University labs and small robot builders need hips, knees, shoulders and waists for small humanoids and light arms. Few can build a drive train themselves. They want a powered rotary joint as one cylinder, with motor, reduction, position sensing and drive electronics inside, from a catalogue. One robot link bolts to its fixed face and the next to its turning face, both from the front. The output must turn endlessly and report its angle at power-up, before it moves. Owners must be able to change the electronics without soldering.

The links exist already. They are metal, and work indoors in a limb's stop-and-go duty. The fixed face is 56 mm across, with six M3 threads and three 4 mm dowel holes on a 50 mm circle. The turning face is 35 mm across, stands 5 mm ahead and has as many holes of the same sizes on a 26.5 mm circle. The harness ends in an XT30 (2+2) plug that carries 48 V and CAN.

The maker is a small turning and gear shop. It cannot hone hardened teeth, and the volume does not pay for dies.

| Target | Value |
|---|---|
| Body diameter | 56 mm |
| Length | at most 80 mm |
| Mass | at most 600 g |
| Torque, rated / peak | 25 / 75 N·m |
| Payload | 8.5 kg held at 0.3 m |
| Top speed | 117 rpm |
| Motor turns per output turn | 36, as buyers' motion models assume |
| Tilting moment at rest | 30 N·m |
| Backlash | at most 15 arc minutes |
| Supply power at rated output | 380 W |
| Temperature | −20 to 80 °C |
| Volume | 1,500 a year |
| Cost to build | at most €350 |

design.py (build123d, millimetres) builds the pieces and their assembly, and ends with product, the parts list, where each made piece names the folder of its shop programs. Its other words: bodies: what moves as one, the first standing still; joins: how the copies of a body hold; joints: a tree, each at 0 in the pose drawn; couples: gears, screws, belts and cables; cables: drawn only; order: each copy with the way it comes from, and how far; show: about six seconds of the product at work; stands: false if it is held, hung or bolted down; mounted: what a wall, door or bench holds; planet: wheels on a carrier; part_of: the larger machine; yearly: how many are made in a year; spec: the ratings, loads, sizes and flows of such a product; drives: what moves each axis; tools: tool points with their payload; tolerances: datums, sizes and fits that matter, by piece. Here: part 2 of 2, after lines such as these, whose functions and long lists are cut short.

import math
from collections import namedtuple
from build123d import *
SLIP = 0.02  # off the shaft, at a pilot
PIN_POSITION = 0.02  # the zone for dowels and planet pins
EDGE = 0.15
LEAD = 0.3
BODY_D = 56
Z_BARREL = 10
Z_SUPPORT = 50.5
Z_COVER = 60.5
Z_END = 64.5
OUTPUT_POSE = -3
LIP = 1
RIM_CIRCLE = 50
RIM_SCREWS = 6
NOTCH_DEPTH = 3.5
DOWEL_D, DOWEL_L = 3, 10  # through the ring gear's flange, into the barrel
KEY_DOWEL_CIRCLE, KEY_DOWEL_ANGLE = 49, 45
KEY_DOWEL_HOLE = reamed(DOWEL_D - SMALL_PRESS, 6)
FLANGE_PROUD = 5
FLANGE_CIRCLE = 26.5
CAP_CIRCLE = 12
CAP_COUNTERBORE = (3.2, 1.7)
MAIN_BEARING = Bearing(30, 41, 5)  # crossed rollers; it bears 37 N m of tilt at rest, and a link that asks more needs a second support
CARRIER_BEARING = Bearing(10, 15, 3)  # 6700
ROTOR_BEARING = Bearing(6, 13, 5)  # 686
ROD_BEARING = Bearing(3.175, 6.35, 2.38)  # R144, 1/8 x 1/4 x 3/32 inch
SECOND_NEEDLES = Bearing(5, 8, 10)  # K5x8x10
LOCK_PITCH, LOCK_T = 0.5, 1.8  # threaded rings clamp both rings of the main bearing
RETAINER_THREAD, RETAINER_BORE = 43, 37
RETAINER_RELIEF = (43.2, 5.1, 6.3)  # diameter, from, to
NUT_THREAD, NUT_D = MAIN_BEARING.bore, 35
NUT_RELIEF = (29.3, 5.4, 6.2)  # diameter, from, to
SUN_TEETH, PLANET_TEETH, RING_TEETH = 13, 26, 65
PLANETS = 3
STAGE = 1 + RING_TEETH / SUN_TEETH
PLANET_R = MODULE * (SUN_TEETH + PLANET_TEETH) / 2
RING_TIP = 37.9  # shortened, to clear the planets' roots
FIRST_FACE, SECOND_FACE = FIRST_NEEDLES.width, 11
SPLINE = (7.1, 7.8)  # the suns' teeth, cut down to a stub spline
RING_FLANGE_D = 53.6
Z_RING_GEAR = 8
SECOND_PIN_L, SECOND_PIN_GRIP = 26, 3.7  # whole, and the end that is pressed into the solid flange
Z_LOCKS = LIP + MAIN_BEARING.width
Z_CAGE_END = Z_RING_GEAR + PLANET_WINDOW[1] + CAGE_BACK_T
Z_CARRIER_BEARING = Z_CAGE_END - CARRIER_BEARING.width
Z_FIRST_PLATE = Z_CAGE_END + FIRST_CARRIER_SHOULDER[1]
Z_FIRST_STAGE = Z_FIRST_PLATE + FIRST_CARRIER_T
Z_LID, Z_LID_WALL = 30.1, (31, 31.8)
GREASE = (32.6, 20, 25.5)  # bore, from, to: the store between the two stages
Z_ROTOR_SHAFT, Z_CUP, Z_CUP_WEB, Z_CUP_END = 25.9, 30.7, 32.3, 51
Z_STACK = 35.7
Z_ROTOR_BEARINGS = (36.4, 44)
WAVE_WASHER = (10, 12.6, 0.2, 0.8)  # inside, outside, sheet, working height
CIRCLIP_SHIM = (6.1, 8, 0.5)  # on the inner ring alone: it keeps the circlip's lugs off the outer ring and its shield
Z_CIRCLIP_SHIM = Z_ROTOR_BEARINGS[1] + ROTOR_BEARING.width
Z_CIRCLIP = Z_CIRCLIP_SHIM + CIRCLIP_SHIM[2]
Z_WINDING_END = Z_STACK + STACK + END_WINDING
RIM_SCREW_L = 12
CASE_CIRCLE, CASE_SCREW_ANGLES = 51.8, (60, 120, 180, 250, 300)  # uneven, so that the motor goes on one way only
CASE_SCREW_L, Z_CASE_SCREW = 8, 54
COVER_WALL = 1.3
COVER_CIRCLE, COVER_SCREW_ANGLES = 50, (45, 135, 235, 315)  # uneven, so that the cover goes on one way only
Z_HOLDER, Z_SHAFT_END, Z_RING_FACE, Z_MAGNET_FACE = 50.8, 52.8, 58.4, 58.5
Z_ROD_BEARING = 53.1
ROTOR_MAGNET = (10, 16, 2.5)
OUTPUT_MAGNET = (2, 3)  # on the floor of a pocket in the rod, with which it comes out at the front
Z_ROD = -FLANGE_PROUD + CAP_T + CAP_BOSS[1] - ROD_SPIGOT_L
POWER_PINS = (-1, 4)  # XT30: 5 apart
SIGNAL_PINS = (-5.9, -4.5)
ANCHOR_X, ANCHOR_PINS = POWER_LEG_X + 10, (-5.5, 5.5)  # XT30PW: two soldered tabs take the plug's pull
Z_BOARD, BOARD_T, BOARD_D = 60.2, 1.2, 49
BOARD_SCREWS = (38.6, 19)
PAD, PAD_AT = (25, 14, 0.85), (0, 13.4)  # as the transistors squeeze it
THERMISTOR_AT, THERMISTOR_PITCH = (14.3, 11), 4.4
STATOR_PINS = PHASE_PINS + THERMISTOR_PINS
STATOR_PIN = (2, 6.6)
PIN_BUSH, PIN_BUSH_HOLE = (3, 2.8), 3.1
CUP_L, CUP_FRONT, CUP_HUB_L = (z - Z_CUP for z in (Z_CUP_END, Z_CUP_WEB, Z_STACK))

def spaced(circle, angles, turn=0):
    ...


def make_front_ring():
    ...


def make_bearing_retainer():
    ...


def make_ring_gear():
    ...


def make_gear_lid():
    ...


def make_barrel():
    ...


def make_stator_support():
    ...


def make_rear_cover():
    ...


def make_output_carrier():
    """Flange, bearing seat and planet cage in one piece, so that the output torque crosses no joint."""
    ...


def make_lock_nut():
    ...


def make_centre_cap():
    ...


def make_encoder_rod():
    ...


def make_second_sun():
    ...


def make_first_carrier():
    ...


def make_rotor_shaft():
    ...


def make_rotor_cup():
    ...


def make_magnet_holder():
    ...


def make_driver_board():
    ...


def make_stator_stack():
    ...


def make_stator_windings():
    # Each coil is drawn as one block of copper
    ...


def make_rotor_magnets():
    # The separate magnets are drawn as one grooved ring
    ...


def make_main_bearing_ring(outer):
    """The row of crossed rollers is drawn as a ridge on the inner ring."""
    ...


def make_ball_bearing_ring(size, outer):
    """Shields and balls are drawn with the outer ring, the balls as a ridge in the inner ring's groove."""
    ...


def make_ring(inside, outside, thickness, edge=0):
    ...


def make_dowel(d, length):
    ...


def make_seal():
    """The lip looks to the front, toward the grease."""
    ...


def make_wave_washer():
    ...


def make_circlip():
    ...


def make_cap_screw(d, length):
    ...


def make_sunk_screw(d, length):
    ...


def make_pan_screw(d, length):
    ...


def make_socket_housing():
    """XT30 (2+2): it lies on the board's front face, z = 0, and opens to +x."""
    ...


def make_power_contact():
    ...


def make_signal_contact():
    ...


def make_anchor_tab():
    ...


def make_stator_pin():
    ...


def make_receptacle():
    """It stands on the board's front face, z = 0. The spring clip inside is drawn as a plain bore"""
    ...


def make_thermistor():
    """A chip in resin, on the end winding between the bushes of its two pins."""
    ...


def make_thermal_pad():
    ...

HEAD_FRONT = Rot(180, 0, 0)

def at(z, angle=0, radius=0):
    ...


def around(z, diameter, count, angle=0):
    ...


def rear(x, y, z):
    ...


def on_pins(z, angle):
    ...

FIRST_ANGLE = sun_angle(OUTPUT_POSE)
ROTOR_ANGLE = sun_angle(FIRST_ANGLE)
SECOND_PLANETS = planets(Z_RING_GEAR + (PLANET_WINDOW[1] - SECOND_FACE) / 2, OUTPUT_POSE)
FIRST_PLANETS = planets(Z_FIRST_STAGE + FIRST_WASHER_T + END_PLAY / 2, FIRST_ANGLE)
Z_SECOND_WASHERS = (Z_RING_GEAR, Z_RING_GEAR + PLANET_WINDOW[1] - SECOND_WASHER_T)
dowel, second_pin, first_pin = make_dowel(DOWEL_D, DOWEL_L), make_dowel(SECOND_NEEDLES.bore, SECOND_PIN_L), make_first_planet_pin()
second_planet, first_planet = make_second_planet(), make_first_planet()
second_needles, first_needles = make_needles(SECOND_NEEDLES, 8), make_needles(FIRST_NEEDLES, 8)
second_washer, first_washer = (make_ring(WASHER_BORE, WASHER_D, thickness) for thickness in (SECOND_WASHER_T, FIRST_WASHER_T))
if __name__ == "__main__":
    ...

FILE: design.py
    rotor_outer, rotor_inner = make_ball_bearing_ring(ROTOR_BEARING, True), make_ball_bearing_ring(ROTOR_BEARING, False)
    rim_screw, cap_screw, case_screw = make_cap_screw(3, RIM_SCREW_L), make_cap_screw(1.6, 4), make_cap_screw(1.6, CASE_SCREW_L)
    cover_screw, board_screw = make_sunk_screw(2, 8), make_pan_screw(2, 5)
    power_contact, signal_contact, anchor_tab = make_power_contact(), make_signal_contact(), make_anchor_tab()
    stator_pin, pin_bush, receptacle = make_stator_pin(), make_ring(STATOR_PIN[0], *PIN_BUSH), make_receptacle()
    assembly = Compound(children=[
        at(0) * make_front_ring(),  # Front ring-1
        at(LIP) * make_main_bearing_ring(True),  # Main bearing outer ring-1
        at(LIP) * make_main_bearing_ring(False),  # Main bearing inner ring-1
        at(Z_LOCKS) * make_bearing_retainer(),  # Bearing retainer-1
        *[place * dowel for place in around(Z_RING_GEAR - KEY_DOWEL_HOLE.depth, KEY_DOWEL_CIRCLE, 3, KEY_DOWEL_ANGLE)],  # Ring dowel
        at(Z_RING_GEAR) * make_ring_gear(),  # Ring gear-1
        at(GREASE[1]) * make_ring(GREASE[0], RING_TIP, GREASE[2] - GREASE[1]),  # Gear grease-1
        at(Z_LID) * make_gear_lid(),  # Gear lid-1
        at(Z_LID_WALL[0]) * make_seal(),  # Shaft seal-1
        at(Z_BARREL) * make_barrel(),  # Barrel-1
        *[place * HEAD_FRONT * rim_screw for place in around(NOTCH_DEPTH, RIM_CIRCLE, RIM_SCREWS)],  # Rim screw, thread lock
        at(0, OUTPUT_POSE) * make_output_carrier(),  # Output carrier-1
        at(Z_LOCKS, OUTPUT_POSE) * make_lock_nut(),  # Lock nut-1
        at(-FLANGE_PROUD, OUTPUT_POSE) * make_centre_cap(),  # Centre cap-1
        *[place * HEAD_FRONT * cap_screw for place in around(CAP_COUNTERBORE[1] - FLANGE_PROUD, CAP_CIRCLE, 6, OUTPUT_POSE)],  # Cap screw, thread lock
        at(Z_ROD) * make_encoder_rod(),  # Encoder rod-1
        at(Z_MAGNET_FACE - OUTPUT_MAGNET[1]) * make_dowel(*OUTPUT_MAGNET),  # Output encoder magnet-1
        *[place * second_pin for place in on_pins(Z_CAGE_END - SECOND_PIN_L, OUTPUT_POSE)],  # Second planet pin
        *[place * second_washer for z in Z_SECOND_WASHERS for place in on_pins(z, OUTPUT_POSE)],  # Second thrust washer
        *[place * Pos(0, 0, (SECOND_FACE - SECOND_NEEDLES.width) / 2) * second_needles for place in SECOND_PLANETS],  # Second needle cage
        *[place * second_planet for place in SECOND_PLANETS],  # Second planet
        at(Z_CARRIER_BEARING) * make_ball_bearing_ring(CARRIER_BEARING, True),  # Carrier bearing outer ring-1
        at(Z_CARRIER_BEARING) * make_ball_bearing_ring(CARRIER_BEARING, False),  # Carrier bearing inner ring-1
        at(Z_RING_GEAR, FIRST_ANGLE) * make_second_sun(),  # Second sun-1
        at(Z_CARRIER_BEARING, FIRST_ANGLE) * make_first_carrier(),  # First carrier-1
        *[place * first_pin for place in on_pins(Z_FIRST_PLATE, FIRST_ANGLE)],  # First planet pin
        *[place * first_washer for place in on_pins(Z_FIRST_STAGE, FIRST_ANGLE)],  # First thrust washer
        *[place * first_needles for place in FIRST_PLANETS],  # First needle cage
        *[place * first_planet for place in FIRST_PLANETS],  # First planet
        at(Z_ROTOR_SHAFT, ROTOR_ANGLE) * make_rotor_shaft(),  # Rotor shaft-1
        at(Z_CUP, ROTOR_ANGLE) * make_rotor_cup(),  # Rotor cup-1
        at(Z_STACK) * make_rotor_magnets(),  # Motor rotor magnets-1
        *[at(z) * rotor_outer for z in Z_ROTOR_BEARINGS],  # Rotor bearing outer ring
        *[at(z) * rotor_inner for z in Z_ROTOR_BEARINGS],  # Rotor bearing inner ring
        at(Z_ROTOR_BEARINGS[1] - WAVE_WASHER[3]) * make_wave_washer(),  # Wave washer-1
        at(Z_CIRCLIP_SHIM) * make_ring(*CIRCLIP_SHIM),  # Circlip shim-1
        at(Z_CIRCLIP) * make_circlip(),  # Shaft circlip-1
        at(Z_HOLDER) * make_magnet_holder(),  # Magnet holder-1
        at(Z_RING_FACE - ROTOR_MAGNET[2]) * make_ring(*ROTOR_MAGNET, 0.2),  # Rotor encoder magnet-1
        at(Z_ROD_BEARING) * make_ball_bearing_ring(ROD_BEARING, True),  # Rod bearing outer ring-1
        at(Z_ROD_BEARING) * make_ball_bearing_ring(ROD_BEARING, False),  # Rod bearing inner ring-1
        rear(0, 0, Z_SUPPORT) * make_stator_support(),  # Stator support-1
        *[rear(x, y, Z_CASE_SCREW) * case_screw for x, y in spaced(CASE_CIRCLE, CASE_SCREW_ANGLES)],  # Case screw, thread lock
        rear(0, 0, Z_STACK) * make_stator_stack(),  # Motor stator-1
        rear(0, 0, Z_STACK) * make_stator_windings(),  # Motor windings-1
        rear(*THERMISTOR_AT, Z_WINDING_END) * make_thermistor(),  # Winding thermistor-1
        *[rear(x, y, Z_WINDING_END) * stator_pin for x, y in STATOR_PINS],  # Stator pin
        *[rear(x, y, Z_WINDING_END) * pin_bush for x, y in STATOR_PINS],  # Pin bush
        rear(0, 0, Z_BOARD) * make_driver_board(),  # Driver board-1
        *[rear(x, y, Z_BOARD) * receptacle for x, y in STATOR_PINS],  # Pin receptacle
        rear(0, 0, Z_BOARD) * make_socket_housing(),  # Bus socket-1
        *[rear(0, y, Z_BOARD) * power_contact for y in POWER_PINS],  # Power contact
        *[rear(0, y, Z_BOARD) * signal_contact for y in SIGNAL_PINS],  # Signal contact
        *[rear(ANCHOR_X, y, Z_BOARD) * anchor_tab for y in ANCHOR_PINS],  # Anchor tab
        *[rear(0, 0, Z_BOARD + BOARD_T) * place * board_screw for place in GridLocations(*BOARD_SCREWS, 2, 2)],  # Board screw, thread lock
        rear(*PAD_AT, Z_END - COVER_WALL) * make_thermal_pad(),  # Thermal pad-1
        rear(0, 0, Z_COVER) * make_rear_cover(),  # Rear cover-1
        *[rear(x, y, Z_END) * cover_screw for x, y in spaced(COVER_CIRCLE, COVER_SCREW_ANGLES)],  # Cover screw, thread lock
    ])


# Product

def copies(piece, first, last=None):
    """Piece-1 to Piece-first, or Piece-first to Piece-last."""
    return [f"{piece}-{k}" for k in (range(first, last + 1) if last else range(1, first + 1))]


def point(place):
    return [round(v, 3) for v in place.position]


def made(folder, material, finish, **more):
    return {"folder": folder, "material": material, "finish": finish, **more}


def bought(name, material, finish, grams, **more):
    return {"bought": name, "material": material, "finish": finish, "grams": grams, **more}


def hinge(name, on, place):
    return {"name": name, "type": "hinge", "on": on, "moves": name, "at": point(place), "axis": REAR}


def put(names, way=None, travel=30):
    return {"put": [names] if isinstance(names, str) else names, **({"from": way, "travel": travel} if way else {})}


def pin_holes(face, register, circle, angle, z, size="H7"):
    """Three reamed holes, placed from a seat's face and its register; both are given as (diameter, z)."""
    holes = [{"at": [*(round(v, 3) for v in place), z], "size": size, "position": PIN_POSITION} for place in spaced(circle, (0, 120, 240), angle)]
    return {"general": "ISO 2768-mK", "datums": [[0, d / 2, z] for d, z in (face, register)], "features": holes}


def outward(angle):
    return [round(v, 4) for v in at(0, angle, 1).position - at(0).position]


REAR, FRONT = [0, 1, 0], [0, -1, 0]
BLACK = "#19191c anodised"
MOTOR = "frameless outer-rotor torque motor 43 x 15, 24 slots, 28 poles, N42SH, 48 V, 0.85 N m, peak 2.6 N m, with NTC 10k and terminal pins"
CROSSED_ROLLERS = "crossed roller bearing 30 x 41 x 5, sealed, 1.9 kN"
XT30 = "XT30 (2+2) right-angle board connector, male, 15 A, peak 30 A"
ROD_BALLS = "ball bearing R144ZZ, 3.175 x 6.35 x 2.38"
EACH = range(1, PLANETS + 1)
SOCKET_LEGS = [leg for piece in ("Power contact", "Signal contact", "Anchor tab") for leg in copies(piece, 2)]
RECEPTACLES, CASE_SCREWS = copies("Pin receptacle", len(STATOR_PINS)), copies("Case screw, thread lock", len(CASE_SCREW_ANGLES))
ROLL = -RING_TEETH / PLANET_TEETH  # a planet on its pin, for one turn of its carrier

product = {
    "name": "Planetary robot joint actuator 56 mm, 36:1",
    "yearly": 1500,
    "part_of": "humanoid robot",
    "stands": False,
    "mounted": ["Front ring-1"],
    "pieces": {
        "Front ring": made("front_ring", "aluminium 7075-T6", BLACK, threads=[
            {"male": False, "d": RETAINER_THREAD, "pitch": LOCK_PITCH, "from": [0, 0, Z_RING_GEAR], "to": [0, 0, RETAINER_RELIEF[2]]}]),
        "Bearing retainer": made("bearing_retainer", "aluminium 7075-T6", "aluminium", threads=[
            {"male": True, "d": RETAINER_THREAD, "pitch": LOCK_PITCH, "from": [0, 0, LEAD], "to": [0, 0, LOCK_T]}]),
        "Ring gear": made("ring_gear", "alloy steel 42CrMo4", "steel"),  # its teeth are nitrided, with no quench, so that they stay as broached
        "Gear lid": made("gear_lid", "aluminium 6061-T6", "aluminium"),
        "Barrel": made("barrel", "aluminium 6061-T6", BLACK),
        "Stator support": made("stator_support", "aluminium 6061-T6", BLACK),
        "Rear cover": made("rear_cover", "aluminium 6061-T6", BLACK),
        "Output carrier": made("output_carrier", "aluminium 7075-T6", BLACK, threads=[
            {"male": True, "d": NUT_THREAD, "pitch": LOCK_PITCH, "from": [0, 0, Z_LOCKS + LOCK_T], "to": [0, 0, NUT_RELIEF[2]]}]),
        "Lock nut": made("lock_nut", "aluminium 7075-T6", "aluminium", threads=[
            {"male": False, "d": NUT_THREAD, "pitch": LOCK_PITCH, "from": [0, 0, EDGE], "to": [0, 0, LOCK_T]}]),
        "Centre cap": made("centre_cap", "aluminium 6061-T6", BLACK),
        "Second planet": made("second_planet", "case-hardening steel 16MnCr5", "steel"),
        "Second sun": made("second_sun", "case-hardening steel 16MnCr5", "steel"),
        "First carrier": made("first_carrier", "alloy steel 42CrMo4", "steel"),
        "First planet pin": made("first_planet_pin", "bearing steel 100Cr6", "ground steel"),
        "First planet": made("first_planet", "case-hardening steel 16MnCr5", "steel"),
        "Rotor shaft": made("rotor_shaft", "case-hardening steel 16MnCr5", "steel"),
        "Rotor cup": made("rotor_cup", "free-cutting steel 11SMnPb30", "nickel"),
        "Magnet holder": made("magnet_holder", "aluminium 7075-T6", "aluminium"),
        "Encoder rod": made("encoder_rod", "stainless steel 303", "stainless steel"),
        "Driver board": made("driver_board", "FR4", "black"),  # lacquered after its test, except for the contacts
        "Motor stator": bought(MOTOR, "laminated silicon steel", "steel", 71),
        "Motor windings": bought(MOTOR, "copper", "copper", 30),
        "Motor rotor magnets": bought(MOTOR, "neodymium magnet", "nickel", 16.2),
        "Winding thermistor": bought(MOTOR, "ceramic in epoxy", "black plastic", 0.01),
        "Stator pin": bought(MOTOR, "brass", "gold", 0.17),
        "Pin bush": bought(MOTOR, "PPS-GF40", "black plastic", 0.02),
        "Pin receptacle": bought("pin receptacle for 2 mm pins, solder mount, with spring clip, 20 A, peak 35 A", "brass", "gold", 0.17),
        "Main bearing outer ring": bought(CROSSED_ROLLERS, "bearing steel", "ground steel", 10),
        "Main bearing inner ring": bought(CROSSED_ROLLERS, "bearing steel", "ground steel", 10),
        "Carrier bearing outer ring": bought("ball bearing 6700, 10 x 15 x 3", "bearing steel", "ground steel", 0.9),
        "Carrier bearing inner ring": bought("ball bearing 6700, 10 x 15 x 3", "bearing steel", "ground steel", 0.5),
        "Rod bearing outer ring": bought(ROD_BALLS, "bearing steel", "ground steel", 0.2),
        "Rod bearing inner ring": bought(ROD_BALLS, "bearing steel", "ground steel", 0.1),
        "Rotor bearing outer ring": {"bought": "BEARING 686"},
        "Rotor bearing inner ring": {"bought": "BEARING 686"},
        "Second needle cage": bought("needle roller bearing K5x8x10, roller and cage assembly", "bearing steel", "bright steel", 0.9),
        "First needle cage": bought("needle roller bearing K5x8x4, roller and cage assembly", "bearing steel", "bright steel", 0.4),
        "Second thrust washer": bought("shim ring 5 x 10 x 0.5, hardened steel, DIN 988", "spring steel", "steel", 0.23),
        "First thrust washer": bought("shim ring 5 x 10 x 0.2, hardened steel, DIN 988", "spring steel", "steel", 0.09),
        "Second planet pin": bought(f"hardened dowel pin 5 m6 x {SECOND_PIN_L}, steel, ISO 8734", "hardened steel, 60 HRC", "ground steel", 3.97),
        "Ring dowel": bought(f"hardened dowel pin 3 m6 x {DOWEL_L}, steel, ISO 8734", "hardened steel, 60 HRC", "ground steel", 0.55),
        "Shaft seal": bought("rotary shaft seal 12 x 16 x 3, springless, FKM", "rubber FKM", "black rubber", 0.5),
        "Gear grease": bought("synthetic EP gear grease, NLGI 1, -40 to 140 C", "grease", "#d9c27a plastic", 2.5),  # teeth and needles are packed with it too
        "Wave washer": bought("wave spring washer for bearing 624, 12.6 x 10 x 0.2, 15 N", "spring steel", "bright steel", 0.072, flexible=True),
        "Circlip shim": bought("shim ring 6 x 8 x 0.5, hardened steel", "spring steel", "steel", 0.08),
        "Shaft circlip": bought("shaft circlip DIN 471 6 x 0.7, groove 5.7 x 0.8", "spring steel", "blackened spring steel", 0.143, flexible=True),
        "Rotor encoder magnet": bought("ring magnet 16 x 10 x 2.5, 14 poles on its face, neodymium N42SH", "neodymium magnet", "nickel", 2.3),
        "Output encoder magnet": bought("rod magnet 2 x 3, magnetised across, neodymium N42SH", "neodymium magnet", "nickel", 0.07),
        "Bus socket": bought(XT30, "PA6", "black plastic", 0.5),
        "Power contact": bought(XT30, "brass", "gold", 0.4),
        "Signal contact": bought(XT30, "brass", "gold", 0.05),
        "Anchor tab": bought(XT30, "brass", "tin", 0.01),
        "Thermal pad": bought("thermal pad 25 x 14 x 1.25, soft, self-adhesive, 5 W/mK", "silicone", "grey rubber", 1.3),
        "Rim screw, thread lock": {"bought": f"ISO4762 M3x{RIM_SCREW_L}", "finish": "nickel"},  # class 12.9, tightened to 1.6 N m
        "Cap screw, thread lock": {"bought": "ISO4762 M1.6x4", "finish": "nickel"},
        "Case screw, thread lock": {"bought": f"ISO4762 M1.6x{CASE_SCREW_L}"},
        "Cover screw, thread lock": {"bought": "ISO10642 M2x8", "finish": "nickel"},
        "Board screw, thread lock": {"bought": "ISO7045 M2x5"},
    },
    # Needle cages are listed with their planets and thrust washers with their carriers; both are loose and turn at speeds of their own
    "bodies": {
        "housing": ["Front ring-1"],
        "output": ["Output carrier-1", "Lock nut-1", "Centre cap-1", *copies("Cap screw, thread lock", 6), "Encoder rod-1", "Output encoder magnet-1", "Rod bearing inner ring-1", "Main bearing inner ring-1",
                   *copies("Second planet pin", 3), *copies("Second thrust washer", 6), "Carrier bearing outer ring-1"],
        **{f"second planet {k}": [f"Second planet-{k}", f"Second needle cage-{k}"] for k in EACH},
        "first carrier": ["First carrier-1", "Second sun-1", *copies("First planet pin", 3), *copies("First thrust washer", 3), "Carrier bearing inner ring-1"],
        **{f"first planet {k}": [f"First planet-{k}", f"First needle cage-{k}"] for k in EACH},
        "rotor": ["Rotor shaft-1", "Rotor cup-1", "Motor rotor magnets-1", *copies("Rotor bearing inner ring", 2), "Circlip shim-1", "Shaft circlip-1", "Magnet holder-1", "Rotor encoder magnet-1", "Rod bearing outer ring-1"],
    },
    "joins": [
        *[[pin, "Front ring-1", "press"] for pin in copies("Ring dowel", 3)],
        *[[pin, "Ring gear-1", "glue"] for pin in copies("Ring dowel", 3)],  # retaining compound fills the holes' play
        *[[pin, "Output carrier-1", "press"] for pin in copies("Second planet pin", 3)],
        *[[pin, "First carrier-1", "press"] for pin in copies("First planet pin", 3)],
        ["Carrier bearing inner ring-1", "First carrier-1", "press"],
        ["Carrier bearing outer ring-1", "Output carrier-1", "glue"],  # it holds the first stage both ways; its tilt lets the second sun settle between its planets
        ["Second sun-1", "First carrier-1", "glue"],  # the spline carries the torque; retaining compound fills its play
        ["Gear lid-1", "Ring gear-1", "glue"],  # with flange sealant, so that it can be prised out
        ["Shaft seal-1", "Gear lid-1", "press"],
        ["Rotor shaft-1", "Rotor cup-1", "press"],  # sealant shuts the spline's roots against grease
        ["Rotor shaft-1", "Magnet holder-1", "press"],
        ["Rotor bearing outer ring-1", "Stator support-1", "press"],
        ["Shaft circlip-1", "Rotor shaft-1", "snap"],
        ["Rod bearing outer ring-1", "Magnet holder-1", "glue"],  # retaining compound fills the seat's play
        ["Encoder rod-1", "Centre cap-1", "press"],
        ["Output encoder magnet-1", "Encoder rod-1", "glue"],
        ["Rotor encoder magnet-1", "Magnet holder-1", "glue"],
        ["Motor rotor magnets-1", "Rotor cup-1", "glue"],
        ["Motor stator-1", "Stator support-1", "glue"],
        ["Bearing retainer-1", "Front ring-1", "glue"],  # screwed home to 15 N m, with thread lock
        ["Lock nut-1", "Output carrier-1", "glue"],  # screwed home to 12 N m, with thread lock
        ["Thermal pad-1", "Rear cover-1", "glue"],  # by its own adhesive face
        *[[leg, "Bus socket-1", "press"] for leg in SOCKET_LEGS],  # fast in it as sold
        *[[leg, "Driver board-1", "solder"] for leg in SOCKET_LEGS + RECEPTACLES],
    ],
    "joints": [
        hinge("output", "housing", at(LIP + MAIN_BEARING.width / 2)),
        *[hinge(f"second planet {k}", "output", place * Pos(0, 0, SECOND_FACE / 2)) for k, place in zip(EACH, SECOND_PLANETS)],
        hinge("first carrier", "output", at(Z_CARRIER_BEARING + CARRIER_BEARING.width / 2)),
        *[hinge(f"first planet {k}", "first carrier", place * Pos(0, 0, FIRST_FACE / 2)) for k, place in zip(EACH, FIRST_PLANETS)],
        hinge("rotor", "housing", at(Z_ROTOR_BEARINGS[0] + ROTOR_BEARING.width / 2)),
    ],
    "couples": [
        *[{"follows": f"second planet {k}", "drive": "output", "ratio": ROLL, "between": [f"Second planet-{k}", "Ring gear-1"], "planet": True} for k in EACH],
        {"follows": "first carrier", "drive": "second planet 1", "ratio": (STAGE - 1) / ROLL, "between": ["Second sun-1", "Second planet-1"], "planet": True},
        *[{"follows": f"first planet {k}", "drive": "first carrier", "ratio": ROLL * STAGE / (STAGE - 1), "between": [f"First planet-{k}", "Ring gear-1"], "planet": True} for k in EACH],
        {"follows": "rotor", "drive": "first planet 1", "ratio": STAGE / ROLL, "between": ["Rotor shaft-1", "First planet-1"], "planet": True},
    ],
    # The rated torque is for a joint bolted to metal links, in a limb's duty; thermistors in the winding and at the bridges cut the current back when either runs hot.
    "drives": [{"joint": "output", "by": ["Motor stator-1", "Motor rotor magnets-1"], "rated": 25, "peak": 75, "speed": 117 * 6, "brake": False}],
    "tools": [{"on": "Output carrier-1", "at": point(at(-FLANGE_PROUD)), "payload_kg": 8.5}],  # the rated torque holds it 0.3 m off the axis, on the robot's link; the point is the flange's middle
    # Rails: VBUS, 48 V from the robot's battery, fuse and precharged contactor, 8 A at rated power and 15 A at most, in at Bus socket-1; the harness branches to the next joint, and ends the CAN pair in 120 ohms;
    #   10 V, 0.1 A, from the board's 100 V step-down converter, for the gate drivers; 3.3 V, 0.08 A, from its regulator, for processor, sensors and CAN.
    # Motor: the board's three half bridges, 9 A rated and 30 A peak, by Stator pin-1 to -3 and their receptacles. Comparators trip them at 45 A.
    # Thermistor: the processor's analogue input, by Stator pin-4 and -5. Both encoders are chips on the board, facing their magnets, read by SPI.
    # There is no brake. The robot's stop button cuts VBUS ahead of the socket; at 58 V a comparator shorts the windings, which then take the braking energy.
    "cables": [],
    "order": [
        *[{"group": f"planet with its needles {k}", "steps": [
            put(f"Second planet-{k}"),
            put(f"Second needle cage-{k}", REAR),
            put(f"Second thrust washer-{k}", FRONT),
            put(f"Second thrust washer-{k + PLANETS}", REAR)]} for k in EACH],
        {"group": "output", "steps": [
            put("Output carrier-1"),
            put(["Main bearing outer ring-1", "Main bearing inner ring-1"], REAR),
            put("Lock nut-1", REAR),
            put("Bearing retainer-1", REAR),
            *[put(f"@planet with its needles {k}", outward(OUTPUT_POSE + 360 * (k - 1) / PLANETS)) for k in EACH],
            put(copies("Second planet pin", 3), REAR)]},
        put("Front ring-1"),
        put("@output", REAR),
        put(copies("Ring dowel", 3), REAR),
        put("Ring gear-1", REAR),
        put("Gear grease-1", REAR),
        *[{"group": f"planet on its pin {k}", "steps": [
            put(f"First planet pin-{k}"),
            put(f"First needle cage-{k}", FRONT),
            put(f"First planet-{k}", FRONT),
            put(f"First thrust washer-{k}", FRONT)]} for k in EACH],
        {"group": "first stage", "steps": [
            put("First carrier-1"),
            put(["Carrier bearing outer ring-1", "Carrier bearing inner ring-1"], FRONT),
            put("Second sun-1", FRONT),
            *[put(f"@planet on its pin {k}", REAR) for k in EACH]]},
        put("@first stage", REAR, 40),
        {"group": "lid", "steps": [put("Gear lid-1"), put("Shaft seal-1", FRONT)]},
        put("@lid", REAR),
        put("Barrel-1", REAR),
        put(copies("Rim screw, thread lock", 6), FRONT),
        {"group": "rotor", "steps": [put("Rotor cup-1"), put("Motor rotor magnets-1", REAR), put("Rotor shaft-1", FRONT)]},
        {"group": "encoder hub", "steps": [put("Magnet holder-1"), put(["Rod bearing outer ring-1", "Rod bearing inner ring-1"], REAR), put("Rotor encoder magnet-1", REAR)]},
        {"group": "motor", "steps": [
            put("Stator support-1"),
            put(["Motor stator-1", "Motor windings-1", "Winding thermistor-1", *copies("Stator pin", len(STATOR_PINS)), *copies("Pin bush", len(STATOR_PINS))], FRONT),
            put(["Rotor bearing outer ring-1", "Rotor bearing inner ring-1"], FRONT),
            put("Wave washer-1", REAR),
            put(["Rotor bearing outer ring-2", "Rotor bearing inner ring-2"], REAR),
            put("@rotor", FRONT),
            put("Circlip shim-1", REAR),
            put("Shaft circlip-1", REAR),
            put("@encoder hub", REAR)]},
        put("@motor", REAR, 40),
        put(CASE_SCREWS, REAR),
        {"group": "cap", "steps": [put("Encoder rod-1"), put("Output encoder magnet-1", REAR), put("Centre cap-1", FRONT)]},
        put("@cap", FRONT, 70),
        put(copies("Cap screw, thread lock", 6), FRONT),
        {"group": "board", "steps": [put("Driver board-1"), put(RECEPTACLES, FRONT), put(["Bus socket-1", *SOCKET_LEGS], FRONT)]},
        put("@board", REAR),
        put(copies("Board screw, thread lock", 4), REAR),
        {"group": "cover", "steps": [put("Rear cover-1"), put("Thermal pad-1", FRONT)]},
        put("@cover", REAR),
        put(copies("Cover screw, thread lock", 4), REAR),
    ],
    "tolerances": {
        "Front ring": pin_holes((RIM_CIRCLE, Z_RING_GEAR), (RING_FLANGE_D, Z_RING_GEAR + 1), KEY_DOWEL_CIRCLE, KEY_DOWEL_ANGLE, Z_RING_GEAR - 1),
        "Ring gear": pin_holes((RIM_CIRCLE, 0), (RING_FLANGE_D - SLIP, 1), KEY_DOWEL_CIRCLE, KEY_DOWEL_ANGLE, 1, "H9"),
        "Output carrier": pin_holes((MAIN_BEARING.bore + 1, LIP), (MAIN_BEARING.bore, LIP + 1), 2 * PLANET_R, 0, Z_CAGE_END - 1),
        "Rotor cup": {"features": [{"at": [SPLINE[1] / 2, 0, CUP_HUB_L / 2], "size": "H7"}]},
    },
    "show": [{"move": {"output": 90}, "seconds": 1.5}, {"move": {"output": -90}, "seconds": 2}, {"move": {"output": 360}, "seconds": 3}],
    "spec": {
        "size": [BODY_D, FLANGE_PROUD + Z_END, BODY_D], "grams": 525, "volts": 48, "watts": 380, "celsius": [-20, 80], "rpm": 4200,
        "mates": [["Front ring-1", f"PCD {RIM_CIRCLE}"], ["Output carrier-1", f"PCD {FLANGE_CIRCLE}"]],
        "loads": [{"joint": "output", "newton_metres": 25}],
    },
}
